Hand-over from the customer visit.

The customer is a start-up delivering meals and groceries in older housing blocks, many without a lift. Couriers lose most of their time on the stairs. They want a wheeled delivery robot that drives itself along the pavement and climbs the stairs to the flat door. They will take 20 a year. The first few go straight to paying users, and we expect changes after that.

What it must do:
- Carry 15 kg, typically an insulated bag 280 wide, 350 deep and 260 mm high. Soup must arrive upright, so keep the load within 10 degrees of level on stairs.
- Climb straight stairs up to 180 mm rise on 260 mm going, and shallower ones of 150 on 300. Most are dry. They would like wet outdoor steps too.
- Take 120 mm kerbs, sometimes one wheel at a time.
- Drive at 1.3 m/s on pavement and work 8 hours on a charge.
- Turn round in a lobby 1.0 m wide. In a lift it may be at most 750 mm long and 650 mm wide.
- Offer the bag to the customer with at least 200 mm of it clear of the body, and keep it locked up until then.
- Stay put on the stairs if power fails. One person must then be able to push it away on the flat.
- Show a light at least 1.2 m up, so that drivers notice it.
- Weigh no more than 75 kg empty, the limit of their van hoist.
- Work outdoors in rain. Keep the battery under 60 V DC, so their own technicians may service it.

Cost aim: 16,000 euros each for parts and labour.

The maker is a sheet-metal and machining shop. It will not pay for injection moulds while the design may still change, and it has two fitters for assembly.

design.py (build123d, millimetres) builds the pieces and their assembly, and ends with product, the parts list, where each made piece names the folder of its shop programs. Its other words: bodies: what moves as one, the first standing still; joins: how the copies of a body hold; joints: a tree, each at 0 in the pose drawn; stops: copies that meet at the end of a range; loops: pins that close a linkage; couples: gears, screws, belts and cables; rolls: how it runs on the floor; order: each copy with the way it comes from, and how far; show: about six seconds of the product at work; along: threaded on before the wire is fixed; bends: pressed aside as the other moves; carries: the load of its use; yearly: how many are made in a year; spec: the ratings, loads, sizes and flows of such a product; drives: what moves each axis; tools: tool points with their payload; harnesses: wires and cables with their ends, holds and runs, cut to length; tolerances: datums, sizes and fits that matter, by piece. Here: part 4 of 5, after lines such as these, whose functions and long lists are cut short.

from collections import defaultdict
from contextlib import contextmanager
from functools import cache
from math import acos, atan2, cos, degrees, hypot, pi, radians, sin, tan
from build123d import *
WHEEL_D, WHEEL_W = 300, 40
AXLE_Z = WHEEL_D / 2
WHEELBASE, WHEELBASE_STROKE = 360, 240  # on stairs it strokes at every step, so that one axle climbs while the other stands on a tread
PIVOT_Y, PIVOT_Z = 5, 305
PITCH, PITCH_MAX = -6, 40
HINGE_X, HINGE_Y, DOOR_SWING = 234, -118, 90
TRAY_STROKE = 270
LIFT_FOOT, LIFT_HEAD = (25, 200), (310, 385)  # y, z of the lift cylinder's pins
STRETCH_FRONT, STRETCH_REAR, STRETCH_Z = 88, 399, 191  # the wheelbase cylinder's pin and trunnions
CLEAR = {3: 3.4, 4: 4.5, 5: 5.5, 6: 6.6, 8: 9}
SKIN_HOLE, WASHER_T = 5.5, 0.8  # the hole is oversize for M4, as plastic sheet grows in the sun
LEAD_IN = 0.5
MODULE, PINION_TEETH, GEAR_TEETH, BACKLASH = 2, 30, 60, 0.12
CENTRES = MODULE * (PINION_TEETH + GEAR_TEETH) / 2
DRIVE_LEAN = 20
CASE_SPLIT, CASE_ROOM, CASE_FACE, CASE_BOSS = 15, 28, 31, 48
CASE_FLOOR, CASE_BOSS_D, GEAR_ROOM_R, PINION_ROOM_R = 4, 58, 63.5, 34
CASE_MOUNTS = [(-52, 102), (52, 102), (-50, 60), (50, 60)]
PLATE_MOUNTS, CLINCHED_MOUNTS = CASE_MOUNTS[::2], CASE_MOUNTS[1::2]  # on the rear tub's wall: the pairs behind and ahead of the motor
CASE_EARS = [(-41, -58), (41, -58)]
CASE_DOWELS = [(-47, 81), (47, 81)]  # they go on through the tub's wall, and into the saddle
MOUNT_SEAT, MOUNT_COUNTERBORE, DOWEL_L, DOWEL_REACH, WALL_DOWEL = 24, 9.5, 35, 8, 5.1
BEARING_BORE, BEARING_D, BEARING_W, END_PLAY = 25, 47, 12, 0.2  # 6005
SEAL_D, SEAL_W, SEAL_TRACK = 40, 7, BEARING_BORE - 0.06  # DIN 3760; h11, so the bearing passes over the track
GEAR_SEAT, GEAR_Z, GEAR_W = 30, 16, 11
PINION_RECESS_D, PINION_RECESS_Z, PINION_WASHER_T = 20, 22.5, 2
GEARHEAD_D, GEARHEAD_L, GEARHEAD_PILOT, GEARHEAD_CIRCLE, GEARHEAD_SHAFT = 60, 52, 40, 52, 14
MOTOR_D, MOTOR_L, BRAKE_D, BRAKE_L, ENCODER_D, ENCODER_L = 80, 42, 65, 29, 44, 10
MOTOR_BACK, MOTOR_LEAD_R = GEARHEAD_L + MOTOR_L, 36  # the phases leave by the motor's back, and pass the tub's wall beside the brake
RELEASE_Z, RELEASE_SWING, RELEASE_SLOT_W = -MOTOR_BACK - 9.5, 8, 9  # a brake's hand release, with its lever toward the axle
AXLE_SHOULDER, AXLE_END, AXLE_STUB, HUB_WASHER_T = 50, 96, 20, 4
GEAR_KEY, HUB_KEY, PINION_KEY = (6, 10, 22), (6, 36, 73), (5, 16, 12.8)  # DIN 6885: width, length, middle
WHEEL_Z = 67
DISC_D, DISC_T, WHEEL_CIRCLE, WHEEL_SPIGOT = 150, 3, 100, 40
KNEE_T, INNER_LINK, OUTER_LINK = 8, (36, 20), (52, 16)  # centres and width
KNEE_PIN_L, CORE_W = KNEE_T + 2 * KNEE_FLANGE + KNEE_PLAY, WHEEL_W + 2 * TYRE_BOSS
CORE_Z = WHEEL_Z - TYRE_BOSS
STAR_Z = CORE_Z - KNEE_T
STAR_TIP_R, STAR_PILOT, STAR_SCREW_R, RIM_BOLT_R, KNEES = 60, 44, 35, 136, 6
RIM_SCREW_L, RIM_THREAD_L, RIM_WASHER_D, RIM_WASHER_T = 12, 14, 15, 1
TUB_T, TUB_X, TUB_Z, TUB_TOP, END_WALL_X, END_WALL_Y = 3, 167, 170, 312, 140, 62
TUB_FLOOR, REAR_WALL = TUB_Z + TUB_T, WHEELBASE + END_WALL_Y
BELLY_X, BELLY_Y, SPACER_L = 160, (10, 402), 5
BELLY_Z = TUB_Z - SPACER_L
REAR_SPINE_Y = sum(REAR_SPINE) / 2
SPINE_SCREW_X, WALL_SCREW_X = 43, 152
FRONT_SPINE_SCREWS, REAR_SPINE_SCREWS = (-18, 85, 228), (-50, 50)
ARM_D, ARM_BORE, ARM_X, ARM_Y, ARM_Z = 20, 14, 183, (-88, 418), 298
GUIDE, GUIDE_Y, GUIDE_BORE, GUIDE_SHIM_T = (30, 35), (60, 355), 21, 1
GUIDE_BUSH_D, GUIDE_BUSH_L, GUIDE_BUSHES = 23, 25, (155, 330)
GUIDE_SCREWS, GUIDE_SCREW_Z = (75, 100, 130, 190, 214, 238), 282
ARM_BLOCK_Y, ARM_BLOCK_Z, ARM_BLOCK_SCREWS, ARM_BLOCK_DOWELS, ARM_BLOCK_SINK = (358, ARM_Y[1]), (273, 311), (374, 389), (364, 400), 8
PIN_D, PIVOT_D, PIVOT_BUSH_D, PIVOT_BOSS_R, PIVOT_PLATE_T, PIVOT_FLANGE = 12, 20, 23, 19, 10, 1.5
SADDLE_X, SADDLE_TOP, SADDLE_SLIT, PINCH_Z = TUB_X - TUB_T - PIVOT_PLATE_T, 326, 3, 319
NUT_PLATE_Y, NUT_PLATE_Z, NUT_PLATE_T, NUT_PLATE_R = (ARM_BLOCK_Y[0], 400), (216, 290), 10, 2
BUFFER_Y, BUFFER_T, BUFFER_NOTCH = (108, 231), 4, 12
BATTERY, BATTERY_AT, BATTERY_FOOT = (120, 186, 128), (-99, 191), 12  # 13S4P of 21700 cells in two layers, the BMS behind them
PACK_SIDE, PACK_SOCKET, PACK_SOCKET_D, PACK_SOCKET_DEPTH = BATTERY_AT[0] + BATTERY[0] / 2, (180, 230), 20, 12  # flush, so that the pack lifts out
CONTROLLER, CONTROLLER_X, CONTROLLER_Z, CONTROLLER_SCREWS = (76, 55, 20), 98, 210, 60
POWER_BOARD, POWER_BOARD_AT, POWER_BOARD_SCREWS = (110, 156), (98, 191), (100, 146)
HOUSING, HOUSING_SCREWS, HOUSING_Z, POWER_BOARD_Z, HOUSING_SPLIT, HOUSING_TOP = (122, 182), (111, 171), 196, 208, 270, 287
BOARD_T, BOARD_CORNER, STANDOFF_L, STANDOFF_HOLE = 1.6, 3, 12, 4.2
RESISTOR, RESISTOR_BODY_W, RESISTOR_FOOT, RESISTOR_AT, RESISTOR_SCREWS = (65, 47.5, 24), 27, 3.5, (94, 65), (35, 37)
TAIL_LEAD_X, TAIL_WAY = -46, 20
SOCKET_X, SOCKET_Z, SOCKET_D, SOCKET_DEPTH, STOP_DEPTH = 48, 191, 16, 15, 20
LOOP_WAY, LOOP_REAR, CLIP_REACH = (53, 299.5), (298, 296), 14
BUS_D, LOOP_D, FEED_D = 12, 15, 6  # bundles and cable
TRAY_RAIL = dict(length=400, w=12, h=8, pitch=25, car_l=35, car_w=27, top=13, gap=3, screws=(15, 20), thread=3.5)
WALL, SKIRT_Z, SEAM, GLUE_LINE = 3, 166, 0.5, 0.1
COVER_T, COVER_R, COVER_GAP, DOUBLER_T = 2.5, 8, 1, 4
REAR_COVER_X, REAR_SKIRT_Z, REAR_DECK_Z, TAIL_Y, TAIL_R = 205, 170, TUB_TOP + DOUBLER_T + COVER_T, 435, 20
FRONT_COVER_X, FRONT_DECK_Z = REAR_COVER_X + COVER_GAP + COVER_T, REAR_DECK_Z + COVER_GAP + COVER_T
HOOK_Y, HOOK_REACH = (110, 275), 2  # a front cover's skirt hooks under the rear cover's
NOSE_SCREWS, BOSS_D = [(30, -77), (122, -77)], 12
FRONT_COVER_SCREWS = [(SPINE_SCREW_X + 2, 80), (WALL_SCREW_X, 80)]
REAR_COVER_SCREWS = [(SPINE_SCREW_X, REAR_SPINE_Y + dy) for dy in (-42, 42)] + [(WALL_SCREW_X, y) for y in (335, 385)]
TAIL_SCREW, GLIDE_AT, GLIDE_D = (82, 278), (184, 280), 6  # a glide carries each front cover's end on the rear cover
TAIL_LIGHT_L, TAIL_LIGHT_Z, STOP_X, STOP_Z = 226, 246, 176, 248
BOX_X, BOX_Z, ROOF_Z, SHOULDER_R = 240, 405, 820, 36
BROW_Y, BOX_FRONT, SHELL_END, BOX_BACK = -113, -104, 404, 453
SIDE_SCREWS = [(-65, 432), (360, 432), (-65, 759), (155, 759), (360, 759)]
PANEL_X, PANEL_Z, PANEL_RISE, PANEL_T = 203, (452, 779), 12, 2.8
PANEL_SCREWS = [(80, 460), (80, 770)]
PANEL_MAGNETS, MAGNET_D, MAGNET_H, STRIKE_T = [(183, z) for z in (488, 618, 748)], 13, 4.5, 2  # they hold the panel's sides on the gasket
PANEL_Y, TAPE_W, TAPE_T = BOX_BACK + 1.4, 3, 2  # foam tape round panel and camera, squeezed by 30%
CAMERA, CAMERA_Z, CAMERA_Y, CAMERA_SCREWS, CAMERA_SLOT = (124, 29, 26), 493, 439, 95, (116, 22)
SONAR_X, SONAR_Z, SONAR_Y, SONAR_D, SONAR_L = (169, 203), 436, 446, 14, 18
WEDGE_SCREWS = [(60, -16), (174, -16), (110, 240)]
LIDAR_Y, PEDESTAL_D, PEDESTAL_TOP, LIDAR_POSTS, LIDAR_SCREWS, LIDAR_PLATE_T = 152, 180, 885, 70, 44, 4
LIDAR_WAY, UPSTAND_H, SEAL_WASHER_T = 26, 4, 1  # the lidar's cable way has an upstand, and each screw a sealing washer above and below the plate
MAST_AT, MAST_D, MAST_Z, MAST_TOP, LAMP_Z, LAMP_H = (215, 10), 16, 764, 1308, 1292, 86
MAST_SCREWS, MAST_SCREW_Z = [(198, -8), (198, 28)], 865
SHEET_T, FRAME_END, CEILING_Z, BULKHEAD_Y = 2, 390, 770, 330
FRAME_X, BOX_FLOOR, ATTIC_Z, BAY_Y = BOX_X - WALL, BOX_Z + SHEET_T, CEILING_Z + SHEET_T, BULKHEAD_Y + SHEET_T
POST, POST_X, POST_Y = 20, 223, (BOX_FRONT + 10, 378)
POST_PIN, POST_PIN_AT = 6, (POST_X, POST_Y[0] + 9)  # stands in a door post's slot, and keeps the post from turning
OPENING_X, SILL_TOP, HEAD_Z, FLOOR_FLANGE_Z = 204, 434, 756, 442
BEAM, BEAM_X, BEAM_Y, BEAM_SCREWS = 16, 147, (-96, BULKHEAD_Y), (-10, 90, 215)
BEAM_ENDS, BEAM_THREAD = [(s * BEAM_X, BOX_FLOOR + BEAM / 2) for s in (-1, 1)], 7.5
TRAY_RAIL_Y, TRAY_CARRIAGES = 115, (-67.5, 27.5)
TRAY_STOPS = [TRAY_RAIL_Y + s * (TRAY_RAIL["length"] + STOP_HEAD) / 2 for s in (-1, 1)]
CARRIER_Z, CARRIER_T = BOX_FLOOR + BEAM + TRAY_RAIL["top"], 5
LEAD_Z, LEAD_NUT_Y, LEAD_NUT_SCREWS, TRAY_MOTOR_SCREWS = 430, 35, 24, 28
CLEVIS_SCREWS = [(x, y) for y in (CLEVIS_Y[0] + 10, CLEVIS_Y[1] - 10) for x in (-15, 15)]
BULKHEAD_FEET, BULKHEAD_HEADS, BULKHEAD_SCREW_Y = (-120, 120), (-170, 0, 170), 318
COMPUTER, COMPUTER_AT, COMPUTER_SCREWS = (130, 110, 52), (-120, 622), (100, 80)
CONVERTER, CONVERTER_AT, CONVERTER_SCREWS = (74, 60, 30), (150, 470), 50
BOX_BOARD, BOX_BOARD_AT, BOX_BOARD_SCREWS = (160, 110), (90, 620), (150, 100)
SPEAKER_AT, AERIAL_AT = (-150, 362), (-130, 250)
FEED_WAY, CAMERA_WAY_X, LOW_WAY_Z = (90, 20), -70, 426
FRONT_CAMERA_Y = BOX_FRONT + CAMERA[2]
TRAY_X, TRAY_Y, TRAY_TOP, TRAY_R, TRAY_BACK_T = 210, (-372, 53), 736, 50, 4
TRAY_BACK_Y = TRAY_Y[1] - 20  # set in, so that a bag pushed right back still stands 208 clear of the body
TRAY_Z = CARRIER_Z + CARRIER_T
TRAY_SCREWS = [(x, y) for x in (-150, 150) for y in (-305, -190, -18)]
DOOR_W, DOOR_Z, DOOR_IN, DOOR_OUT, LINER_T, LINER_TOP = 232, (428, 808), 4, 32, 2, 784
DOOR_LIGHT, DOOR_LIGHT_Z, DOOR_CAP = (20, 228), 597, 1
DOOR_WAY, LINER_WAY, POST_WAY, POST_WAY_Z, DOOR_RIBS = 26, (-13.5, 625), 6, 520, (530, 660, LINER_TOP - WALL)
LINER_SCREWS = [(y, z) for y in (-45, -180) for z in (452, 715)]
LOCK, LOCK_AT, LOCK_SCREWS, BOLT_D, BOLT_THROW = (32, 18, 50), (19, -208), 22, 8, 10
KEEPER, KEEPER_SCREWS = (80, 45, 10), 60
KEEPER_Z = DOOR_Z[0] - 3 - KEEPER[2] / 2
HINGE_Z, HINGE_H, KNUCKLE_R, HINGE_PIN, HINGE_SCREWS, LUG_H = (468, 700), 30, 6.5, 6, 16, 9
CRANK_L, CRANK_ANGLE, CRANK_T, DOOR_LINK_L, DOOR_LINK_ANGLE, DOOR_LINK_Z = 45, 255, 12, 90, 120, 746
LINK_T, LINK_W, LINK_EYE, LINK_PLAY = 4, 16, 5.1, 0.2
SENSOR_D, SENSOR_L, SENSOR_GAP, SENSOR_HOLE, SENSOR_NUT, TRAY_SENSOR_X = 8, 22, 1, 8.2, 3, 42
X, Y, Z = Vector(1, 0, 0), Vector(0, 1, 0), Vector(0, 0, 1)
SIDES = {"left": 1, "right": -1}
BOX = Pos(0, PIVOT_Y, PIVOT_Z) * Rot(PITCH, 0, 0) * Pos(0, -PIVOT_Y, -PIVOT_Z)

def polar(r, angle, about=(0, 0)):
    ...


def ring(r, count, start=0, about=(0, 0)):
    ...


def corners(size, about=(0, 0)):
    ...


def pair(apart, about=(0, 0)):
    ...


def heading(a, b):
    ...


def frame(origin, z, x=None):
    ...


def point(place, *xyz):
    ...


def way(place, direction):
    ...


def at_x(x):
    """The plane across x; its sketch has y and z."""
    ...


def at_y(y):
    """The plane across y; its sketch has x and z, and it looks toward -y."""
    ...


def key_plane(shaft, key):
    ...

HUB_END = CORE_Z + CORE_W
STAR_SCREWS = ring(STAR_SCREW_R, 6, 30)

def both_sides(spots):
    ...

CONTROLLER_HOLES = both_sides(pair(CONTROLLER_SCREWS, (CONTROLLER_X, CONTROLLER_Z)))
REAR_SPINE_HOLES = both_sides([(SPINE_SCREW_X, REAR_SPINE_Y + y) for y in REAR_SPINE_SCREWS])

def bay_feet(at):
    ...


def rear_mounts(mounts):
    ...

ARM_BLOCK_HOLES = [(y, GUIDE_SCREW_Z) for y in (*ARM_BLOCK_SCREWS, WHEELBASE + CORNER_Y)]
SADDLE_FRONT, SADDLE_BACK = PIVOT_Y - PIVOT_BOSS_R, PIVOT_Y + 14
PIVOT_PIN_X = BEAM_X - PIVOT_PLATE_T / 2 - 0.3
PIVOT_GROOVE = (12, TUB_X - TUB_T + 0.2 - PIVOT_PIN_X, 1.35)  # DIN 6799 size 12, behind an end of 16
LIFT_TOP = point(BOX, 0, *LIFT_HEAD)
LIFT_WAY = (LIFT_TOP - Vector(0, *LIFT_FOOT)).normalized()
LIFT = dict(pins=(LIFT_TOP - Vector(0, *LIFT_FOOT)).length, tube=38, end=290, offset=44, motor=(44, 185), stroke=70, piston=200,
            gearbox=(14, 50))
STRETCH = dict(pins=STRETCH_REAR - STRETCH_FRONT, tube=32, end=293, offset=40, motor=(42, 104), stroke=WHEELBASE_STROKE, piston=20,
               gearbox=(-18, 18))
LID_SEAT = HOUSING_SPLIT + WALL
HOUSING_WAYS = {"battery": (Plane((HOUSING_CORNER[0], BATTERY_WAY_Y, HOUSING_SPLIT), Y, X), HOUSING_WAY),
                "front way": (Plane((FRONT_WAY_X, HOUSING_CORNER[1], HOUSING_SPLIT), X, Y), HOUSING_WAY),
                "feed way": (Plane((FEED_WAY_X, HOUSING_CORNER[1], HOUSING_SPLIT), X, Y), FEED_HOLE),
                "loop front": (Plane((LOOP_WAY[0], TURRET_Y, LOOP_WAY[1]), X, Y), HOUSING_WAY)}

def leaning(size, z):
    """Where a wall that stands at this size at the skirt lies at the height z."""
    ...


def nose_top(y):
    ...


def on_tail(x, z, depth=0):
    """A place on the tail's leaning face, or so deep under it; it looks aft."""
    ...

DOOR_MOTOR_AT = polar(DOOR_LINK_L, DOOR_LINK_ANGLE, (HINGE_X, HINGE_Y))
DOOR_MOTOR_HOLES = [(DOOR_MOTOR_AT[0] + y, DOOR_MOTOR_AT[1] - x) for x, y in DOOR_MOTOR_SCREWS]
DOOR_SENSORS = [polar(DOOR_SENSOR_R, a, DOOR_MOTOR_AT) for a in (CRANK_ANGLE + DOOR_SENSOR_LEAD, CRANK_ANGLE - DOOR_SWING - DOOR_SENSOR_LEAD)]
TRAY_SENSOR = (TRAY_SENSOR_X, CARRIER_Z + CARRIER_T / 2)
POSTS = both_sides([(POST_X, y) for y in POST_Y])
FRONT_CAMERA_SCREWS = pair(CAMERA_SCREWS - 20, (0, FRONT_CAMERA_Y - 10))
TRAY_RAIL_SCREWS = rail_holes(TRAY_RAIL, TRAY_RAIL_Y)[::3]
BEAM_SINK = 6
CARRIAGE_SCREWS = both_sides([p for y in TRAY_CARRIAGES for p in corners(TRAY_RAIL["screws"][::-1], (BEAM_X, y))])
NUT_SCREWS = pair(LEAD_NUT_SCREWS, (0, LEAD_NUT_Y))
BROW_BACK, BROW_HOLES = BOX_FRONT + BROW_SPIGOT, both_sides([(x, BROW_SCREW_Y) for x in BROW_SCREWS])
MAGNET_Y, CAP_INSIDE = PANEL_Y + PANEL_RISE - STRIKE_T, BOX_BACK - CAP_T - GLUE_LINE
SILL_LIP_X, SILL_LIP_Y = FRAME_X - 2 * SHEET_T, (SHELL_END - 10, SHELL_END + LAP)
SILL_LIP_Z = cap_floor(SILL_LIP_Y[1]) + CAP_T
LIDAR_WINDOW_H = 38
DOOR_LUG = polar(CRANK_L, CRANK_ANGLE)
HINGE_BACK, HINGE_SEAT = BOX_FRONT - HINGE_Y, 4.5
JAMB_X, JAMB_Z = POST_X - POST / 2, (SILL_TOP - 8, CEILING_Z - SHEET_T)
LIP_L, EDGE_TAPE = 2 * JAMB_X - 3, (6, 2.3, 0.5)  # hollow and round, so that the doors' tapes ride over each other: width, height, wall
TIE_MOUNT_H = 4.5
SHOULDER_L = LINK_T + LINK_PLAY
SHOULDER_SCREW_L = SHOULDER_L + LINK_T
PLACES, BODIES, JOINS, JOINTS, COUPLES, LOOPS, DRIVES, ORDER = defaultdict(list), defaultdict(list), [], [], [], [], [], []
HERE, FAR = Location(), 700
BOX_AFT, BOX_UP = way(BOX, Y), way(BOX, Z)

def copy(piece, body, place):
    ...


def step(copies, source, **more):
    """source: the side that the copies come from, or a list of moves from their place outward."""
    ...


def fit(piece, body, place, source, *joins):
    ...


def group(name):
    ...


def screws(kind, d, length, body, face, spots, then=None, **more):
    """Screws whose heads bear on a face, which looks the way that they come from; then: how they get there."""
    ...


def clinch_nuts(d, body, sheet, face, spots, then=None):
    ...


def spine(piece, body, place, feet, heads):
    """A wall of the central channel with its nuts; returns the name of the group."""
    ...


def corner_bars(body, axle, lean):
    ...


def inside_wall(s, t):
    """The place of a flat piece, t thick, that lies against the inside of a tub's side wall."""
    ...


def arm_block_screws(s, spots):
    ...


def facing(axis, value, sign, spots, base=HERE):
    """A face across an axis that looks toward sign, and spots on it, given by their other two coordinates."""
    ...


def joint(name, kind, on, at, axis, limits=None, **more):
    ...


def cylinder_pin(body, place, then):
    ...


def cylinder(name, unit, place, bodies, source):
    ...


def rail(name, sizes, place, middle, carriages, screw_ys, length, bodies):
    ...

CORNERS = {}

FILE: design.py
def drive(end, side, body):
    """Builds a gear case round its gear motor, and screws it to the tub."""
    s, lean, axle = SIDES[side], 1 if end == "front" else -1, 0 if end == "front" else WHEELBASE
    up = Vector(0, lean * sin(radians(DRIVE_LEAN)), cos(radians(DRIVE_LEAN)))
    at, out = frame((s * TUB_X, axle, AXLE_Z), X * s, up.cross(X * s)), X * s
    wheel, rotor, motor_at = f"{end} {side} wheel", f"{end} {side} pinion", at * Pos(0, CENTRES)
    CORNERS[wheel] = at
    release, yoke_at = f"{end} {side} brake release", motor_at * Pos(0, 0, RELEASE_Z)
    with group(f"{end} {side} axle"):
        shaft = fit("Axle", wheel, at, out)
        fit("Gear key", wheel, at * key_plane(GEAR_SEAT, GEAR_KEY).location, way(at, X))
        gear = fit("Gear", wheel, at, out, (shaft, "press"))
        bearings = [[copy("Bearing outer ring", body, at * Pos(0, 0, z)), copy("Bearing inner ring", wheel, at * Pos(0, 0, z))]
                    for z in (CASE_SPLIT - BEARING_W, CASE_ROOM)]
        for rings, source in zip(bearings, (-out, out)):  # pressed on by their inner rings
            step(rings, source)
            JOINS.append([rings[1], shaft, "press"])
    with group(f"{end} {side} drive"):
        case = fit("Inner case", body, at, out)
        for spot in CASE_DOWELS:
            fit("Case dowel", body, at * Pos(*spot, -DOWEL_REACH), out, (case, "press"))
        unit = [copy("Gearhead", body, motor_at), copy("Gearhead shaft", rotor, motor_at)]
        for piece, z in (("Wheel motor", GEARHEAD_L), ("Wheel brake", MOTOR_BACK), ("Wheel encoder", MOTOR_BACK + BRAKE_L)):
            unit.append(copy(piece, body, motor_at * Pos(0, 0, -z)))
        unit.append(yoke := copy("Release yoke", release, yoke_at))
        step(unit, -out)
        screws("Cap", 5, 12, body, motor_at * Pos(0, 0, CASE_FLOOR), ring(GEARHEAD_CIRCLE / 2, 4, 45))
        fit("Pinion key", rotor, motor_at * key_plane(GEARHEAD_SHAFT, PINION_KEY).location, [way(motor_at, X) * 6, out * FAR])
        pinion = fit("Pinion", rotor, motor_at, out)
        fit("Pinion washer", rotor, motor_at * Pos(0, 0, PINION_RECESS_Z), out)
        screws("Button", 5, 12, rotor, motor_at * Pos(0, 0, PINION_RECESS_Z + PINION_WASHER_T), [(0, 0)])
        step([f"@{end} {side} axle"], out)
        lid = fit("Outer case", body, at, out)
        JOINS.extend([rings[0], seat, "glue"] for rings, seat in zip(bearings, (case, lid)))
        screws("Cap", 5, 30, body, *facing("z", 0, -1, CASE_EARS, at))
        fit("Shaft seal", body, at * Pos(0, 0, CASE_BOSS - SEAL_W - LEAD_IN), out, (lid, "press"))
    step([f"@{end} {side} drive"], out)
    if end == "front":
        fit("Saddle", body, at_x(s * (SADDLE_X + PIVOT_PLATE_T / 2) - PIVOT_PLATE_T / 2).location, [out * -24, Z * FAR])
        screws("Cap", 5, 35, body, at * Pos(0, 0, MOUNT_SEAT), CASE_MOUNTS)
    else:
        screws("Cap", 5, 30, body, *facing("x", s * (TUB_X + MOUNT_SEAT), s, rear_mounts(CLINCHED_MOUNTS)))
        fit("Nut plate", body, inside_wall(s, NUT_PLATE_T), [out * -24, Z * FAR])
        screws("Cap", 5, 35, body, *facing("x", s * (TUB_X + MOUNT_SEAT), s, rear_mounts(PLATE_MOUNTS)))
    # Pulled toward its wheel, the lever frees the brake so that the robot can be pushed; its switch then bars the drives
    fit("Release lever", release, yoke_at * frame((0, 0, 0), -Y), -up)
    joint(release, "hinge", body, yoke_at.position, way(at, -X), [0, RELEASE_SWING], holds_by=[yoke, unit[3]])
    joint(wheel, "hinge", body, at.position, X)
    joint(rotor, "hinge", body, motor_at.position, X)
    COUPLES.append({"follows": rotor, "drive": wheel, "ratio": -GEAR_TEETH / PINION_TEETH, "between": [pinion, gear]})
    DRIVES.append({"joint": wheel, "by": unit[:2], "rated": 18, "peak": 48, "speed": 600, "brake": True})


def controller(body, wall_y, inward):
    for s in SIDES.values():
        fit("Wheel controller", body, frame((s * CONTROLLER_X, wall_y + inward * TUB_T, CONTROLLER_Z), Y * inward, X), [Y * inward * 4, Z * FAR])
    screws("Cap", 4, 10, body, *facing("y", wall_y, -inward, CONTROLLER_HOLES))


HOLDS = {}


def tie_mount(name, body, on, at, normal, along, bundle, base=HERE, then=None):
    place = base * frame(at, normal, along)
    out = way(place, Z)
    mount = fit("Tie mount", body, place, [out * 4, *then] if then else out, (on, "glue"))
    HOLDS[name] = {"tie": mount, "at": point(place, 0, 0, TIE_MOUNT_H + bundle / 2 + 0.2), "along": way(place, X)}


def cable_clip(name, piece, bore, body, x, sign, spot):
    place = frame((x, spot[0], spot[1] - CLIP_REACH), X * sign, Y * sign)
    clip = fit(piece, body, place, [X * sign * 30, Z * FAR])
    screws("Button", 3, 6, body, place * Pos(0, 0, 2), [(0, 0)], then=[X * sign * 30, Z * FAR])
    HOLDS[name] = {"by": clip, "at": point(place, 0, CLIP_REACH, bore / 2 + 2), "along": Y}


def position_sensor(place, wall_gap):
    """place: its sensing face, looking toward -z."""
    back = way(place, Z)
    fit("Position sensor", "box", place, back)
    fit("Sensor nut", "box", place * Pos(0, 0, wall_gap + SHEET_T), back)
    fit("Sensor nut", "box", place * Pos(0, 0, wall_gap - SENSOR_NUT), -back)


# Front chassis
fit("Front tub", "chassis", HERE, Z)
clinch_nuts(4, "chassis", "Front tub-1", *facing("z", TUB_TOP - TUB_T, -1, both_sides(NOSE_SCREWS)))
for side, s in SIDES.items():
    with group(f"{side} guide"):
        guide = fit("Guide", "chassis", Pos(s * ARM_X, 0), Z)
        for y, source in zip(GUIDE_BUSHES, (-Y, Y)):
            fit("Guide bush", "chassis", frame((s * ARM_X, y, ARM_Z), Y), source, (guide, "press"))
    fit("Guide shim", "chassis", at_x(s * (TUB_X + GUIDE_SHIM_T / 2) - GUIDE_SHIM_T / 2).location, X * s)
    step([f"@{side} guide"], X * s)
    screws("Button", 6, 16, "chassis", *facing("x", s * (TUB_X - TUB_T), -s, [(y, GUIDE_SCREW_Z) for y in GUIDE_SCREWS]), then=[X * s * -25, Z * FAR])
    fit("Wall buffer", "chassis", inside_wall(s, BUFFER_T), [X * s * -25, Z * FAR], ("Front tub-1", "glue"))
for side, s in SIDES.items():
    heads = [(s * x, y) for x, y in FRONT_COVER_SCREWS]
    clinch_nuts(4, "chassis", "Front tub-1", *facing("z", TUB_TOP - TUB_T, -1, heads[1:]), [X * s * -30, Z * FAR])
    step([spine(f"{side.title()} spine", "chassis", HERE, [(s * SPINE_SCREW_X, y) for y in FRONT_SPINE_SCREWS], heads[:1])], Z)
screws("Button", 5, 10, "chassis", *facing("z", TUB_Z, -1, both_sides([(SPINE_SCREW_X, y) for y in FRONT_SPINE_SCREWS])))
corner_bars("chassis", 0, 1)
clinch_nuts(4, "chassis", "Front tub-1", *facing("z", TUB_Z, -1, corners(RESISTOR_SCREWS, RESISTOR_AT)))
fit("Braking resistor", "chassis", Pos(*RESISTOR_AT, TUB_FLOOR), Z)  # on heat-sink paste: the tub is its sink
screws("Cap", 4, 10, "chassis", *facing("z", TUB_FLOOR + RESISTOR_FOOT, 1, corners(RESISTOR_SCREWS, RESISTOR_AT)))
LIFT_AT = frame((0, *LIFT_FOOT), LIFT_WAY, -X)
cylinder("Lift", LIFT, LIFT_AT, ("lift cylinder", "lift rod"), Z)
cylinder_pin("chassis", Pos(0, *LIFT_FOOT), Z * FAR)
for side in SIDES:
    drive("front", side, "chassis")
controller("chassis", -END_WALL_Y, 1)
fit("Board housing", "chassis", HERE, Z)
screws("Tapping", 2.9, 9.5, "chassis", *facing("z", TUB_Z, -1, bay_feet(POWER_BOARD_AT)))

# Rear chassis
STRETCH_AT = frame((0, STRETCH_REAR, STRETCH_Z), -Y, X)
with group("rear channel"):
    cylinder("Wheelbase", STRETCH, STRETCH_AT, ("rear chassis", "chassis"), Z)
    for s in SIDES.values():
        step([spine("Rear spine", "rear chassis", frame((0, REAR_SPINE_Y, 0), Z, X * s), [(s * x, y) for x, y in REAR_SPINE_HOLES[:2]],
                    [(s * x, y) for x, y in REAR_COVER_SCREWS[:2]])], X * s)
with group("rear"):
    fit("Rear tub", "rear chassis", HERE, Z)
    for s in SIDES.values():
        clinch_nuts(4, "rear chassis", "Rear tub-1", *facing("z", TUB_TOP - TUB_T, -1, [(s * x, y) for x, y in REAR_COVER_SCREWS[2:]]),
                    [X * s * -30, Z * FAR])
        clinch_nuts(5, "rear chassis", "Rear tub-1", *facing("x", s * (TUB_X - TUB_T), -s, rear_mounts(CLINCHED_MOUNTS)), [X * s * -30, Z * FAR])
    clinch_nuts(4, "rear chassis", "Rear tub-1", *facing("y", REAR_WALL - TUB_T, -1, both_sides([TAIL_SCREW])))
    corner_bars("rear chassis", WHEELBASE, -1)
    for s in SIDES.values():
        holder = fit("Arm block", "rear chassis", Pos(s * ARM_X, 0), X * s)
        for y in ARM_BLOCK_DOWELS:
            fit("Case dowel", "rear chassis", frame((s * (TUB_X - TUB_T), y, GUIDE_SCREW_Z), X * s), X * s, (holder, "press"))
        arm_block_screws(s, ARM_BLOCK_HOLES[2:])
        fit("Slide arm", "rear chassis", frame((s * ARM_X, ARM_Y[0], ARM_Z), Y), -Y, (holder, "glue"))
    cable_clip("loop rear", "Large cable clip", LOOP_D, "rear chassis", TUB_X - TUB_T, -1, LOOP_REAR)
    fit("Tail grommet", "rear chassis", frame((TAIL_LEAD_X, REAR_WALL, TAIL_LIGHT_Z), -Y), Y)
    for piece, s in (("Main switch", 1), ("Charge socket", -1)):
        fit(piece, "rear chassis", frame((s * SOCKET_X, REAR_WALL, SOCKET_Z), Y, X), Y)
        fit("Panel nut", "rear chassis", frame((s * SOCKET_X, REAR_WALL - TUB_T, SOCKET_Z), -Y, X), -Y)
    step(["@rear channel"], -Y)
    step([copy("Spacer", "rear chassis", Pos(*p, BELLY_Z)) for p in REAR_SPINE_HOLES], -Z)
    fit("Belly plate", "rear chassis", Pos(0, 0, BELLY_Z - SHEET_T), -Z)
    screws("Button", 5, 16, "rear chassis", *facing("z", BELLY_Z - SHEET_T, -1, REAR_SPINE_HOLES))
    for side, s in SIDES.items():
        drive("rear", side, "rear chassis")
        arm_block_screws(s, ARM_BLOCK_HOLES[:2])
    controller("rear chassis", REAR_WALL, -1)
step(["@rear"], Y)
cylinder_pin("chassis", Pos(0, STRETCH_FRONT, STRETCH_Z), Z * FAR)
# Stairs, doors uphill: the front axle climbs while the wheelbase runs out and the rear wheels stand on their tread; then the front waits short
# of its next riser while the wheelbase draws the rear up. On 180 x 260 that is 480 to 600 and back, in 5 s a step.
# But at 480 the robot can topple backwards there, so those stairs must wait for a longer chassis.
# The box leans back at the first riser and forward at the last, to unload the axle that climbs
joint("wheelbase", "slide", "chassis", (0, sum(GUIDE_BUSHES) / 2, ARM_Z), Y, [0, WHEELBASE_STROKE], moves="rear chassis")
DRIVES.append({"joint": "wheelbase", "by": ["Wheelbase actuator-1", "Wheelbase rod-1"], "rated": 1000, "peak": 1000, "speed": 60, "brake": True})

# Chassis electrics. With the wheelbase out and the box up, by power or by hand crank, two screws free a front cover;
# the fuses lie under the left one and the housing's lid. With the right one and the rear cover off, the battery,
# unplugged in the channel and unscrewed from below, lifts out aft
fit("Battery", "chassis", Pos(*BATTERY_AT, TUB_FLOOR), Z)
screws("Button", 5, 10, "chassis", *facing("z", TUB_Z, -1, bay_feet(BATTERY_AT)))
fit("Power board", "chassis", Pos(*POWER_BOARD_AT, POWER_BOARD_Z), Z)
screws("Tapping", 2.9, 9.5, "chassis", *facing("z", POWER_BOARD_Z + BOARD_T, 1, corners(POWER_BOARD_SCREWS, POWER_BOARD_AT)))
PACK_PLUG_AT = frame((PACK_SIDE, *PACK_SOCKET), X, -Z)
fit("Battery plug", "chassis", PACK_PLUG_AT, [X * 2 * PACK_SOCKET_DEPTH, Y * 70, Z * 38, Y * 105, Z * FAR], ("Battery-1", "snap"))


def housing_grommet(name, kind, source):
    plane = HOUSING_WAYS[name][0]
    grommet = fit(f"{kind} grommet", "chassis", plane.location, source)
    HOLDS[name] = {"by": grommet, "at": point(plane.location, 0, 0, WALL / 2), "along": plane.z_dir}


for name, kind in (("battery", "Housing"), ("front way", "Housing"), ("feed way", "Feed")):
    housing_grommet(name, kind, Z)
tie_mount("saddle", "chassis", "Saddle-1", (SADDLE_X, 42, 276), -X, Y, 12, then=[Vector(-0.3, 0, 1) * FAR])
tie_mount("flange", "rear chassis", "Rear tub-1", (151, 350, TUB_TOP - TUB_T), -Z, Y, LOOP_D, then=[Vector(-1, 0, 0.2) * FAR])
for side, s in SIDES.items():
    tie_mount(f"front {side}", "chassis", "Front tub-1", (s * 70, TUB_T - END_WALL_Y, 292), Y, X, 9, then=[Z * FAR])
    tie_mount(f"rear {side}", "rear chassis", "Rear tub-1", (s * 70 + 22, REAR_WALL - TUB_T, 294), -Y, X, 12, then=[Z * FAR])
with group("housing lid"):
    fit("Housing lid", "chassis", HERE, Z)
    housing_grommet("loop front", "Loop", -Y)
step(["@housing lid"], Z)
HOLDS["loop front"]["after"] = "@housing lid"
screws("Tapping", 2.9, 9.5, "chassis", *facing("z", LID_SEAT, 1, corners(HOUSING_SCREWS, POWER_BOARD_AT)))

# Chassis covers
STOP_AT = on_tail(STOP_X, STOP_Z)
with group("tail"):
    tail = fit("Rear cover", "rear chassis", HERE, Z)
    fit("Deck doubler", "rear chassis", Pos(0, 0, TUB_TOP), -Z, (tail, "glue"))
    for s in SIDES.values():
        fit("Tail boss", "rear chassis", Pos(s * TAIL_SCREW[0], 0), -Y, (tail, "glue"))
    fit("Tail light", "rear chassis", on_tail(0, TAIL_LIGHT_Z), Y, (tail, "glue"))
    step([copy("Stop button", "rear chassis", STOP_AT), copy("Stop button head", "rear chassis", STOP_AT)], way(STOP_AT, Z))
    STOP_NUT = fit("Panel nut", "rear chassis", STOP_AT * Pos(0, 0, -COVER_T - 3), way(STOP_AT, -Z))
step(["@tail"], [Y * 12, Z * FAR])
screws("Button", 4, 12, "rear chassis", *facing("z", REAR_DECK_Z, 1, both_sides(REAR_COVER_SCREWS)))
screws("Button", 4, 16, "rear chassis", *facing("y", leaning(TAIL_Y, TAIL_SCREW[1] - CLEAR[4] / 2), 1, both_sides([TAIL_SCREW])))
for side, s in SIDES.items():
    with group(f"{side} front cover"):
        cover = fit(f"{side.title()} front cover", "chassis", HERE, Z)
        fit("Cover glide", "chassis", Pos(s * GLIDE_AT[0], GLIDE_AT[1], FRONT_DECK_Z - COVER_T), -Z, (cover, "glue"))
    step([f"@{side} front cover"], [X * s * (HOOK_REACH + SEAM), Z * FAR])
screws("Countersunk", 4, 16, "chassis", *facing("z", FRONT_DECK_Z, 1, both_sides(FRONT_COVER_SCREWS)))

# Box frame
BOX_BOARD_PLACE = BOX * frame((BOX_BOARD_AT[0], BULKHEAD_Y + STANDOFF_L, BOX_BOARD_AT[1]), Y, -X)
TRAY_MOTOR_AT = BOX * frame((0, BAY_Y, LEAD_Z), -Y, X)
STOPS, BENDS = [], []

with group("box"):
    fit("Box floor", "box", BOX, BOX_UP)
    for spot in both_sides([POST_PIN_AT]):
        fit("Post pin", "box", BOX * Pos(*spot, BOX_Z), -BOX_UP, ("Box floor-1", "press"))
    fit("Floor gasket", "box", BOX * Pos(0, SILL_LIP_Y[0] + 2, BOX_FLOOR), BOX_UP, ("Box floor-1", "glue"))
    fit("Keeper", "box", BOX * Pos(0, BOX_FRONT, KEEPER_Z), -BOX_AFT)
    screws("Cap", 4, 10, "box", *facing("y", BOX_FRONT + SHEET_T, 1, pair(KEEPER_SCREWS, (0, KEEPER_Z)), BOX))
    for side, s in SIDES.items():
        clinch_nuts(4, "box", "Box floor-1", *facing("x", s * (FRAME_X - SHEET_T), -s, SIDE_SCREWS[:2], BOX), [BOX_UP * FAR])
        fit("Rail beam", "box", BOX * Pos(s * BEAM_X, 0, BOX_FLOOR), BOX_UP)
        arm = fit("Pivot arm", "box", BOX * at_x(s * BEAM_X - PIVOT_PLATE_T / 2).location, -BOX_UP)
        fit("Pivot bush", "box", frame((s * (BEAM_X + PIVOT_PLATE_T / 2), PIVOT_Y, PIVOT_Z), X * -s), X * s, (arm, "press"))
        screws("Cap", 5, 25, "box", *facing("z", BOX_FLOOR + BEAM - BEAM_SINK, 1, [(s * BEAM_X, y) for y in BEAM_SCREWS], BOX))
        rail("Tray", TRAY_RAIL, BOX * frame((s * BEAM_X, TRAY_RAIL_Y, BOX_FLOOR + BEAM), Z, Y), TRAY_RAIL_Y, TRAY_CARRIAGES,
             TRAY_RAIL_SCREWS, 8, ("box", "tray"))
        step([copy("Spacer", "box", BOX * Pos(s * BEAM_X, y, BOX_FLOOR + BEAM)) for y in TRAY_STOPS], BOX_UP)
        ends = screws("Cap", 5, 16, "box", *facing("z", BOX_FLOOR + BEAM + SPACER_L, 1, [(s * BEAM_X, y) for y in TRAY_STOPS], BOX))
        fit(f"{side.title()} wedge", "box", BOX, way(BOX, Vector(0, -0.3, -1).normalized()))
    STOPS += [{"joint": "tray", "at": 0, "between": ["Tray carriage-3", ends[0]]},
              {"joint": "tray", "at": -TRAY_STROKE, "between": ["Tray carriage-4", ends[1]]}]
    screws("Tapping", 2.9, 9.5, "box", *facing("z", BOX_FLOOR, 1, both_sides(WEDGE_SCREWS), BOX))
    fit("Floor grommet", "box", BOX * Pos(*FEED_WAY, BOX_Z), BOX_UP)
    fit("Depth camera", "box", BOX * frame((0, FRONT_CAMERA_Y, BOX_Z - CAMERA[1] / 2), -Y, X), -BOX_UP)
    screws("Button", 4, 8, "box", *facing("z", BOX_FLOOR, 1, FRONT_CAMERA_SCREWS, BOX))
    for name, x, y, along, bundle in (("feed front", FEED_WAY[0], 115, Y, FEED_D), ("feed rear", FEED_WAY[0], 265, Y, FEED_D),
                                      ("camera front", -35, -20, Y, 3.5), ("camera middle", -55, 125, Y, 3.5),
                                      ("camera rear", CAMERA_WAY_X, 265, Y, 3.5),
                                      ("left door front", 221, 10, Y, 4.5), ("left door rear", 221, 270, Y, 4.5),
                                      ("right door front", -221, 10, Y, 4.5), ("right door rear", -221, 270, Y, 4.5),
                                      ("left sonar", 140, 378, X, 7), ("right sonar", -108, 378, X, 7)):
        tie_mount(name, "box", "Box floor-1", (x, y, BOX_FLOOR), Z, along, bundle, BOX)
    with group("bulkhead"):
        fit("Bulkhead", "box", BOX, BOX_UP)
        for z, up, xs in ((BOX_FLOOR + SHEET_T, 1, BULKHEAD_FEET), (CEILING_Z - SHEET_T, -1, BULKHEAD_HEADS)):
            clinch_nuts(4, "box", "Bulkhead-1", *facing("z", z, up, [(x, BULKHEAD_SCREW_Y) for x in xs], BOX), [BOX_AFT * -FAR])
        home = TRAY_Y[1] + TRAY_STROKE + SENSOR_GAP  # it sees the carrier's edge when the tray is in
        position_sensor(BOX * frame((TRAY_SENSOR[0], home, TRAY_SENSOR[1]), Y), BULKHEAD_Y - home)
    step(["@bulkhead"], BOX_UP)
    screws("Button", 4, 8, "box", *facing("y", BAY_Y, 1, BEAM_ENDS, BOX))
    tie_mount("right door riser", "box", "Bulkhead-1", (-35, BAY_Y, 510), Y, X + Z, 4.5, BOX)
    tie_mount("right door across", "box", "Bulkhead-1", (-150, BAY_Y, 475), Y, X, 4.5, BOX)
    for name, x, z, bundle in (("left motor", 143, 740, 8), ("mast", 117, 735, 3.5), ("side light", 79, 735, 3.5), ("right motor", 45, 740, 8),
                               ("left door", 190, 525, 4.5), ("tray", 62, 495, 8), ("right sonar", 25, 495, 7)):
        tie_mount(f"{name} riser", "box", "Bulkhead-1", (x, BAY_Y, z), Y, Z, bundle, BOX)
    screws("Button", 4, 8, "box", *facing("z", BOX_Z, -1, [(x, BULKHEAD_SCREW_Y) for x in BULKHEAD_FEET], BOX))
    fit("Clevis", "box", BOX, -BOX_UP)
    screws("Button", 5, 16, "box", *facing("z", BOX_Z - TUB_T, -1, CLEVIS_SCREWS, BOX))
    step([copy("Lock nut M5", "box", BOX * Pos(*p, BOX_FLOOR + SHEET_T * (p in CLEVIS_SCREWS[2:]))) for p in CLEVIS_SCREWS],
         [BOX_UP * 20, BOX_AFT * -40, BOX_UP * FAR])
    for x in (FEED_WAY[0], CAMERA_WAY_X):
        fit("Bulkhead grommet", "box", BOX * frame((x, BULKHEAD_Y, LOW_WAY_Z), Y), BOX_AFT)
    step([copy("Tray motor", "box", TRAY_MOTOR_AT), copy("Lead screw", "tray screw", TRAY_MOTOR_AT)], BOX_AFT)
    screws("Cap", 3, 8, "box", TRAY_MOTOR_AT * Pos(0, 0, SHEET_T), pair(TRAY_MOTOR_SCREWS), then=[BOX_AFT * -30, BOX_UP * FAR])
    fit("Lead nut", "tray", BOX * Pos(0, LEAD_NUT_Y, LEAD_Z), [BOX_AFT * -40, BOX_UP * FAR])
    fit("Carrier", "tray", BOX * Pos(0, 0, CARRIER_Z), BOX_UP)
    for length, spots in ((8, CARRIAGE_SCREWS), (10, NUT_SCREWS)):
        screws("Countersunk", 3, length, "tray", *facing("z", TRAY_Z, 1, spots, BOX))
    for piece, (x, z), spots in (("Computer", COMPUTER_AT, corners(COMPUTER_SCREWS, COMPUTER_AT)),
                                 ("Converter", CONVERTER_AT, pair(CONVERTER_SCREWS, CONVERTER_AT))):
        fit(piece, "box", BOX * frame((x, BAY_Y, z), Y, X), BOX_AFT)
        screws("Button", 4, 8, "box", *facing("y", BULKHEAD_Y, -1, spots, BOX))
    for spot in corners(BOX_BOARD_SCREWS):
        fit("Board standoff", "box", BOX_BOARD_PLACE * Pos(*spot, -STANDOFF_L), -BOX_AFT, ("Bulkhead-1", "press"))
    fit("Box board", "box", BOX_BOARD_PLACE, BOX_AFT)
    screws("Button", 3, 6, "box", BOX_BOARD_PLACE * Pos(0, 0, BOARD_T), corners(BOX_BOARD_SCREWS))
    fit("Speaker", "box", BOX * Pos(*SPEAKER_AT, BOX_FLOOR), BOX_AFT, ("Box floor-1", "glue"))
    for spot in POSTS:
        fit("Post", "box", BOX * Pos(*spot, BOX_FLOOR), BOX_UP)
    screws("Cap", 5, 12, "box", *facing("z", BOX_Z, -1, POSTS, BOX))
    for side, s in SIDES.items():
        tie_mount(f"{side} post", "box", f"Post-{2 - s}", (s * POST_X, POST_Y[0] + POST / 2, POST_WAY_Z - 30), Y, Z, 4.5, BOX, [BOX_UP * FAR])
        for z in HINGE_Z:
            fit("Slot nut", "box", BOX * Pos(s * POST_X, BOX_FRONT + 1.8, z), BOX_UP)
            hinge_at = BOX * frame((s * HINGE_X, HINGE_Y, z), Z * s, X * s)
            hinge = fit("Hinge block", "box", hinge_at, -BOX_AFT)
            screws("Cap", 4, 10, "box", *facing("y", BOX_FRONT - HINGE_SEAT, -1, [(s * POST_X, z + dz) for dz, _ in pair(HINGE_SCREWS)], BOX))
            for up in (1, -1):
                fit("Hinge bush", "box", BOX * frame((s * HINGE_X, HINGE_Y, z + up * HINGE_H / 2), Z * -up),
                    [BOX_UP * up * 15, BOX_AFT * -FAR], (hinge, "press"))
        jamb = fit("Jamb seal", "box", BOX * frame((s * JAMB_X, BOX_FRONT, sum(JAMB_Z) / 2), Z * s, X * s), -BOX_AFT, (f"Post-{2 - s}", "glue"))
        BENDS.append([jamb, f"Door liner-{1 if s > 0 else 2}"])
        fit("Post bush", "box", BOX * frame((s * POST_X, BOX_FRONT, POST_WAY_Z), Y), -BOX_AFT, (f"Post-{2 - s}", "glue"))
    with group("ceiling"):
        fit("Ceiling", "box", BOX, BOX_UP)
        for side, s in SIDES.items():
            clinch_nuts(4, "box", "Ceiling-1", *facing("x", s * (FRAME_X - SHEET_T), -s, SIDE_SCREWS[2:], BOX), [BOX_UP * -FAR])
            x, y = s * DOOR_MOTOR_AT[0], DOOR_MOTOR_AT[1]
            crank_at = BOX * frame((x, y, DOOR_LINK_Z + SHOULDER_L), Z, (s * DOOR_LUG[0], DOOR_LUG[1], 0))
            unit = [copy("Door motor", "box", BOX * frame((x, y, ATTIC_Z), Z, -Y)),
                    copy("Door motor shaft", f"{side} crank", crank_at * Pos(0, 0, ATTIC_Z - DOOR_LINK_Z - SHOULDER_L))]
            step(unit, BOX_UP)
            screws("Cap", 3, 8, "box", *facing("z", CEILING_Z, -1, [(s * u, v) for u, v in DOOR_MOTOR_HOLES], BOX))
            sensed = DOOR_LINK_Z + SHOULDER_L + CRANK_T + SENSOR_GAP  # they see the crank, beyond the clutch, with the door open and shut
            for u, v in DOOR_SENSORS:
                position_sensor(BOX * Pos(s * u, v, sensed), CEILING_Z - sensed)
            fit("Post pin", "box", BOX * frame((s * POST_PIN_AT[0], POST_PIN_AT[1], ATTIC_Z), -Z), BOX_UP, ("Ceiling-1", "press"))
            fit("Door crank", f"{side} crank", crank_at, -BOX_UP)
            screws("Set", 4, 6, f"{side} crank", *facing("x", -8.5, -1, [(0, CRANK_T / 2)], crank_at), then=[BOX_UP * -FAR])
            DRIVES.append({"joint": f"{side} door", "by": unit, "rated": 1, "peak": 2, "speed": 45, "brake": True})
        for spot in corners((LIDAR_POSTS, LIDAR_POSTS), (0, LIDAR_Y)):
            fit("Lidar standoff", "box", BOX * Pos(*spot, ATTIC_Z), BOX_UP)
            screws("Cap", 4, 10, "box", *facing("z", CEILING_Z, -1, [spot], BOX))
        for name, x, y, along, bundle in (("left motor", 170, 290, Y, 8), ("right motor", -189, 170, Y, 8), ("right motor across", -15, 300, X, 8),
                                          ("left sensors", 138, 30, Y, 7), ("right sensors", -138, 30, Y, 7), ("lidar", -25, 250, Y, 8), ("aerial", -122, 318, Y, 6)):
            tie_mount(name, "box", "Ceiling-1", (x, y, ATTIC_Z), Z, along, bundle, BOX)
        fit("Aerial", "box", BOX * Pos(*AERIAL_AT, ATTIC_Z), BOX_UP, ("Ceiling-1", "glue"))
        fit("Ceiling dam", "box", BOX * Pos(0, 0, ATTIC_Z), BOX_UP, ("Ceiling-1", "glue"))
    step(["@ceiling"], BOX_UP)
    screws("Cap", 5, 12, "box", *facing("z", ATTIC_Z, 1, POSTS, BOX))
    screws("Button", 4, 8, "box", *facing("z", ATTIC_Z, 1, [(x, BULKHEAD_SCREW_Y) for x in BULKHEAD_HEADS], BOX))
    for z, lean, flange in ((SILL_TOP - 8, Z, "Box floor-1"), (CEILING_Z - SHEET_T, -Z, "Ceiling-1")):
        seal = fit("Door seal", "box", BOX * frame((0, BOX_FRONT, z), Y.cross(lean), lean), -BOX_AFT, (flange, "glue"))
        BENDS += [[seal, f"Door liner-{n}"] for n in (1, 2)]
step(["@box"], Z)
for s in SIDES.values():
    pin_at = frame((s * PIVOT_PIN_X, PIVOT_Y, PIVOT_Z), X * s, -Z)
    fit("Pivot pin", "chassis", pin_at, [X * s * -40, Y * -30, Z * 4, Vector(0, -20, 20), Y * -FAR], (f"Saddle-{1 if s > 0 else 2}", "clamp"))
    fit("Pivot clip", "chassis", pin_at * Pos(0, 0, PIVOT_GROOVE[1] + 0.02), [Z * 19, Y * -FAR])
    screws("Cap", 5, 30, "chassis", *facing("y", SADDLE_FRONT, -1, [(s * (SADDLE_X + PIVOT_PLATE_T / 2), PINCH_Z)]))
cylinder_pin("box", BOX * Pos(0, *LIFT_HEAD), BOX_AFT * FAR)
fit("Splash guard", "chassis", Pos(0, 0, TUB_TOP), -Y)
with group("nose"):
    fit("Nose cover", "chassis", HERE, Z)
    fit("Nose brace", "chassis", HERE, Y, ("Nose cover-1", "glue"))
step(["@nose"], -Y)
screws("Button", 4, 16, "chassis", *facing("z", nose_top(NOSE_SCREWS[0][1] + CLEAR[4] / 2), 1, both_sides(NOSE_SCREWS)), then=[Y * -FAR])
# Under 12 degrees the box sinks at 3 degrees a second, and the lift's drive reverses when its thrust changes by 150 N
joint("pitch", "hinge", "chassis", (0, PIVOT_Y, PIVOT_Z), X, [0, PITCH_MAX - PITCH], moves="box")
joint("lift foot", "hinge", "chassis", LIFT_AT.position, X, [0, 39], moves="lift cylinder")
joint("lift", "slide", "lift cylinder", LIFT_AT.position, LIFT_WAY, [0, LIFT["stroke"]], moves="lift rod")
LOOPS.append({"between": ["lift rod", "box"], "at": LIFT_TOP, "axis": X})
DRIVES.append({"joint": "pitch", "by": ["Lift actuator-1", "Lift rod-1"], "rated": 120, "peak": 165, "speed": 15, "brake": True})

# Hood: it lifts off in one, once the lidar is off and its leads are unplugged behind the rear panel.
# Its joints are beads of polyurethane sealant, drawn as thin glue lines
with group("hood"):
    fit("Shell", "box", BOX, BOX_UP)
    fit("Brow", "box", BOX, -BOX_AFT, ("Shell-1", "glue"))
    screws("Tapping", 2.9, 9.5, "box", *facing("z", ROOF_Z, 1, BROW_HOLES, BOX))
    fit("Lap strip", "box", BOX, BOX_AFT, ("Shell-1", "glue"))
    cap = fit("Rear cap", "box", BOX, BOX_AFT, ("Lap strip-1", "glue"))
    fit("Sill lip", "box", BOX * Pos(0, 0, SILL_LIP_Z), -BOX_AFT, (cap, "glue"))
    fit("Camera bracket", "box", BOX, -BOX_AFT, (cap, "glue"))
    for x, z in both_sides(PANEL_SCREWS):
        place = BOX * frame((x, PANEL_Y, z), Y)
        boss = fit("Panel boss", "box", place, [BOX_AFT * -100, BOX_UP * -FAR], (cap, "glue"))
        fit("Insert M4", "box", place, BOX_AFT, (boss, "press"))  # set hot
    for x, z in both_sides(PANEL_MAGNETS):
        post = fit("Magnet post", "box", BOX * frame((x, MAGNET_Y, z), Y), BOX_AFT, (cap, "glue"))
        fit("Panel magnet", "box", BOX * frame((x, MAGNET_Y, z), -Y), BOX_AFT, (post, "glue"))
    for s in SIDES.values():
        holder = fit("Sonar holder", "box", BOX * Pos(s * sum(SONAR_X) / 2, 0), -BOX_AFT, (cap, "glue"))
        for x in SONAR_X:
            fit("Ultrasonic sensor", "box", BOX * frame((s * x, SONAR_Y, SONAR_Z), Y), BOX_AFT, (holder, "press"))
    fit("Depth camera", "box", BOX * frame((0, CAMERA_Y, CAMERA_Z), Y, -X), BOX_AFT)
    screws("Cap", 4, 12, "box", *facing("y", CAMERA_Y - 6, -1, pair(CAMERA_SCREWS, (0, CAMERA_Z)), BOX))
    fit("Camera gasket", "box", BOX * frame((0, CAMERA_Y + CAMERA[2], CAMERA_Z), Y, -X), BOX_AFT, ("Depth camera-2", "glue"))
    fit("Panel gasket", "box", BOX * Pos(0, BOX_BACK), BOX_AFT, (cap, "glue"))
    for piece in ("Rear light", "Rear lens"):
        fit(piece, "box", BOX * frame((0, BOX_BACK, 0), Y, -X), BOX_AFT, (cap, "glue"))
    fit("Side light", "box", BOX, BOX_UP, ("Shell-1", "glue"))
    fit("Mast foot", "box", BOX, BOX_UP, ("Shell-1", "glue"))
    screws("Tapping", 2.9, 9.5, "box", *facing("z", ROOF_Z - WALL, -1, MAST_SCREWS, BOX))
    fit("Mast", "box", BOX * Pos(*MAST_AT, MAST_Z), BOX_UP, ("Mast foot-1", "glue"))
    screws("Button", 3, 6, "box", *facing("y", MAST_AT[1] - MAST_D / 2 - WALL, -1, [(MAST_AT[0], MAST_SCREW_Z)], BOX))
    fit("Mast lamp", "box", BOX * Pos(*MAST_AT, MAST_TOP), BOX_UP, ("Mast-1", "glue"))
    fit("Lamp shade", "box", BOX * Pos(*MAST_AT, LAMP_Z), BOX_UP, ("Mast-1", "glue"))
    for name, x, y in (("mast front", 188, 110), ("mast rear", 125, 270)):
        tie_mount(name, "box", "Shell-1", (x, y, ROOF_Z - WALL), -Z, Y, 3.5, BOX)
step(["@hood"], BOX_UP)
for s in SIDES.values():
    screws("Button", 4, 8, "box", *facing("x", s * BOX_X, s, SIDE_SCREWS, BOX))
LIDAR_AT = BOX * Pos(0, LIDAR_Y, PEDESTAL_TOP + SEAL_WASHER_T + LIDAR_PLATE_T)
fit("Pedestal", "box", BOX * Pos(0, LIDAR_Y, ROOF_Z), BOX_UP, ("Shell-1", "glue"))
fit("Lidar gasket", "box", BOX * Pos(0, LIDAR_Y, PEDESTAL_TOP), BOX_UP, ("Pedestal-1", "glue"))
LIDAR_FEET = corners((LIDAR_POSTS, LIDAR_POSTS))
step([copy("Sealing washer", "box", LIDAR_AT * Pos(*p, -LIDAR_PLATE_T - SEAL_WASHER_T)) for p in LIDAR_FEET], BOX_UP)
with group("lidar"):
    fit("Lidar plate", "box", LIDAR_AT * Pos(0, 0, -LIDAR_PLATE_T), BOX_UP)
    step([copy("Lidar", "box", LIDAR_AT), copy("Lidar cap", "box", LIDAR_AT * Pos(0, 0, LIDAR_WINDOW_H))], BOX_UP)
    screws("Countersunk", 3, 8, "box", *facing("z", -LIDAR_PLATE_T, -1, corners((LIDAR_SCREWS, LIDAR_SCREWS)), LIDAR_AT))
step(["@lidar"], BOX_UP)
step([copy("Sealing washer", "box", LIDAR_AT * Pos(*p)) for p in LIDAR_FEET], BOX_UP)
screws("Black", 4, 16, "box", LIDAR_AT * Pos(0, 0, SEAL_WASHER_T), LIDAR_FEET)

# Doors: they shut only when the tray's sensor says that it is in, the tray runs only when both say open, and the robot
# leaves only when both say shut and both bolts report thrown. A hand that forces a door slips the motor's clutch
for side, s in SIDES.items():
    leaf, at = f"{side} door", BOX * Pos(s * HINGE_X, HINGE_Y)
    lug = Vector(s * DOOR_LUG[0], DOOR_LUG[1], DOOR_LINK_Z)
    shaft = Vector(s * (DOOR_MOTOR_AT[0] - HINGE_X), DOOR_MOTOR_AT[1] - HINGE_Y, 0)
    door = fit(f"{side.title()} door", leaf, at, -BOX_AFT)
    for z, up in zip(HINGE_Z, (1, -1)):
        fit("Hinge pin", leaf, at * Pos(0, 0, z - 25), [BOX_UP * up * 60, X * s * -60, BOX_AFT * -FAR], (door, "press"))
    fit("Door light", leaf, at * frame((s * DOOR_OUT, -sum(DOOR_LIGHT) / 2, DOOR_LIGHT_Z), X * s, Y), X * s, (door, "glue"))
    fit("Insert M4", leaf, at * Pos(lug), BOX_UP, (door, "press"))  # set hot
    inside, lock_at = [X * s * -60, BOX_AFT * -FAR], at * frame((s * LOCK_AT[0], LOCK_AT[1], DOOR_Z[0] + WALL), Z, Y)
    step(lock := [copy("Door lock", leaf, lock_at), copy("Lock bolt", f"{side} bolt", lock_at)], [BOX_UP * 4, *inside])
    screws("Countersunk", 3, 8, leaf, *facing("z", -WALL, -1, pair(LOCK_SCREWS), lock_at))
    tie_mount(f"{side} leaf", leaf, door, (s * (DOOR_OUT - WALL), -60, LINER_WAY[1]), X * -s, Y, 3.5, at, inside)
    tie_mount(f"{side} lock", leaf, door, (s * (DOOR_OUT - WALL), -160, 585), X * -s, Y + Z, 3, at, inside)
    liner = fit("Door liner", leaf, at * at_x(s * (DOOR_IN - LINER_T / 2) - LINER_T / 2).location, inside)
    screws("Tapping", 2.9, 9.5, leaf, *facing("x", s * (DOOR_IN - LINER_T), -s, LINER_SCREWS, at), then=inside)
    STOPS.append({"joint": leaf, "at": 0, "between": [door, f"Hinge block-{3 - s}"]})
    fit("Edge tape", leaf, at * Pos(s * (DOOR_IN + EDGE_TAPE[0] / 2), -DOOR_W), -BOX_AFT, (door, "glue"))
    fit("Door link", f"{side} link", at * frame(lug + Z * LINK_PLAY / 2, Z, shaft), inside)
    screws("Shoulder", 4, SHOULDER_SCREW_L, leaf, at * Pos(lug + Z * SHOULDER_L), [(0, 0)])
    screws("Shoulder", 4, SHOULDER_SCREW_L, f"{side} crank", at * frame(lug + shaft, -Z), [(0, 0)], then=inside)
    swing = [-DOOR_SWING, 0]
    joint(leaf, "hinge", "box", point(at, 0, 0, HINGE_Z[0]), BOX_UP * s, swing, after={"tray": -TRAY_STROKE})
    joint(f"{side} crank", "hinge", "box", point(at, *(shaft + Z * DOOR_LINK_Z)), BOX_UP * s, swing, after={"tray": -TRAY_STROKE})
    joint(f"{side} link", "hinge", f"{side} crank", point(at, *(lug + shaft)), BOX_UP * -s, swing, after={"tray": -TRAY_STROKE})
    LOOPS.append({"between": [f"{side} link", leaf], "at": point(at, *lug), "axis": BOX_UP})
    joint(f"{side} bolt", "slide", leaf, lock_at.position, -BOX_UP, [0, BOLT_THROW], after={"tray": -TRAY_STROKE, leaf: -DOOR_SWING})
    DRIVES.append({"joint": f"{side} bolt", "by": lock, "rated": 10, "peak": 10, "speed": 20, "brake": True})

# Tray
with group("tray"):
    fit("Tray", "tray", BOX, BOX_UP)
    fit("Tray back", "tray", BOX * at_y(TRAY_BACK_Y).location, BOX_AFT, ("Tray-1", "glue"))
step(["@tray"], -BOX_AFT)
step([copy("Tray floor screw", "tray", BOX * Pos(*p, TRAY_Z + WALL + WASHER_T)) for p in TRAY_SCREWS], [BOX_UP * 10, BOX_AFT * -FAR])
joint("tray", "slide", "box", point(BOX, 0, LEAD_NUT_Y, LEAD_Z), -BOX_AFT, [-TRAY_STROKE, 0])
joint("tray screw", "hinge", "box", TRAY_MOTOR_AT.position, -BOX_AFT)
COUPLES.append({"follows": "tray screw", "drive": "tray", "ratio": -360 / 2, "between": ["Lead screw-1", "Lead nut-1"], "unit": True})
DRIVES.append({"joint": "tray", "by": ["Tray motor-1", "Lead screw-1"], "rated": 150, "peak": 230, "speed": 36, "brake": True})
with group("rear panel"):
    fit("Rear panel", "box", BOX, BOX_AFT)
    for n, (x, z) in enumerate(both_sides(PANEL_MAGNETS), 1):
        fit("Magnet strike", "box", BOX * frame((x, MAGNET_Y, z), Y), -BOX_AFT, ("Rear panel-1", "glue"), (f"Panel magnet-{n}", "magnet"))
step(["@rear panel"], BOX_AFT)
screws("Button", 4, 8, "box", *facing("y", PANEL_Y + PANEL_T, 1, both_sides(PANEL_SCREWS), BOX))

# Wheels: the spokes carry weight and torque. Each knee joins a tip of the star plate to a pin through the rim, and holds the rim
# in its plane in a skid turn; it folds freely, and stays clear of the nosing, until the spokes lie solid.
# The frame is riveted, so that no joint shakes loose: the hard-anodised knee links turn on bushes that sit tight on the pins.
STAR_TIP, RIM_BOLT, KNEE_SPAN = (STAR_TIP_R, 0), (RIM_BOLT_R, 0), RIM_BOLT_R - STAR_TIP_R
KNEE_ANGLE = degrees(acos((KNEE_SPAN ** 2 + INNER_LINK[0] ** 2 - OUTER_LINK[0] ** 2) / (2 * KNEE_SPAN * INNER_LINK[0])))
TYRES = []
for wheel, at in CORNERS.items():
    out, turns = way(at, Z), [at * Rot(0, 0, 360 * k / KNEES) for k in range(KNEES)]
    swing = -KNEE_ANGLE if out.X > 0 else KNEE_ANGLE  # the knees lead the spokes' sweep
    knee = polar(INNER_LINK[0], swing, STAR_TIP)
    pivots = [p for a in (STAR_TIP, knee) for p in ring(hypot(*a), KNEES, heading((0, 0), a))]
    with group(wheel):
        places = [turn * Pos(*STAR_TIP, STAR_Z - (KNEE_PIN_L + KNEE_T) / 2) * Rot(0, 0, swing) for turn in turns]
        step([copy("Knee link", wheel, place) for place in places], -out)
        bushes = [[copy("Knee bush", wheel, place * frame((x, 0, z), Z * up)) for x in (0, INNER_LINK[0]) for place in places]
                  for z, up in ((0, 1), (KNEE_T, -1))]
        step(bushes[0], -out)
        step(bushes[1], out)
        star = fit("Star plate", wheel, at * Pos(0, 0, STAR_Z), out)
        step(links := [copy("Rim link", wheel, turn * Pos(*knee, STAR_Z) * Rot(0, 0, heading(knee, RIM_BOLT))) for turn in turns], out)
        step(pins := [copy("Knee pin", wheel, at * Pos(*p, STAR_Z - KNEE_PIN_L)) for p in pivots], -out)
        step(rim_pins := [copy("Rim pin", wheel, turn * frame((*RIM_BOLT, HUB_END), -Z)) for turn in turns], out)
        JOINS += [[bush, pin, "press"] for side in bushes for bush, pin in zip(side, pins)]
        JOINS += [[pin, plate, how] for pin, plate in zip(pins + rim_pins, [star] * KNEES + links * 2) for how in ("press", "stake")]
        fit("Hub", wheel, at, -out)
        screws("Black", 5, 16, wheel, *facing("z", AXLE_SHOULDER, -1, STAR_SCREWS, at))
        middle = at * Pos(0, 0, WHEEL_Z + WHEEL_W / 2) * Rot(180 * (out.X > 0), 0, 0)
        tyre = fit("Tyre", wheel, middle, out)
        TYRES.append([wheel, fit("Tread", wheel, middle, out, (tyre, "glue"))])
        step(sleeves := [copy("Hub sleeve", wheel, at * Pos(*p, CORE_Z)) for p in ring(WHEEL_CIRCLE / 2, 6)], out)
        JOINS += [[sleeve, tyre, "press"] for sleeve in sleeves]
        step([copy("Rim screw", wheel, turn * Pos(*RIM_BOLT, HUB_END + RIM_WASHER_T)) for turn in turns], out)
    fit("Hub key", wheel, at * key_plane(AXLE_STUB, HUB_KEY).location, [way(at, X) * 8, out * FAR])
    step([f"@{wheel}"], out)
    fit("Hub washer", wheel, at * Pos(0, 0, AXLE_END + 1), out)
    screws("Button", 8, 20, wheel, at * Pos(0, 0, AXLE_END + 1 + HUB_WASHER_T), [(0, 0)])
    fit("Wheel disc", wheel, at * Pos(0, 0, HUB_END), out)
    screws("Black", 6, 55, wheel, at * Pos(0, 0, HUB_END + DISC_T), ring(WHEEL_CIRCLE / 2, 6))
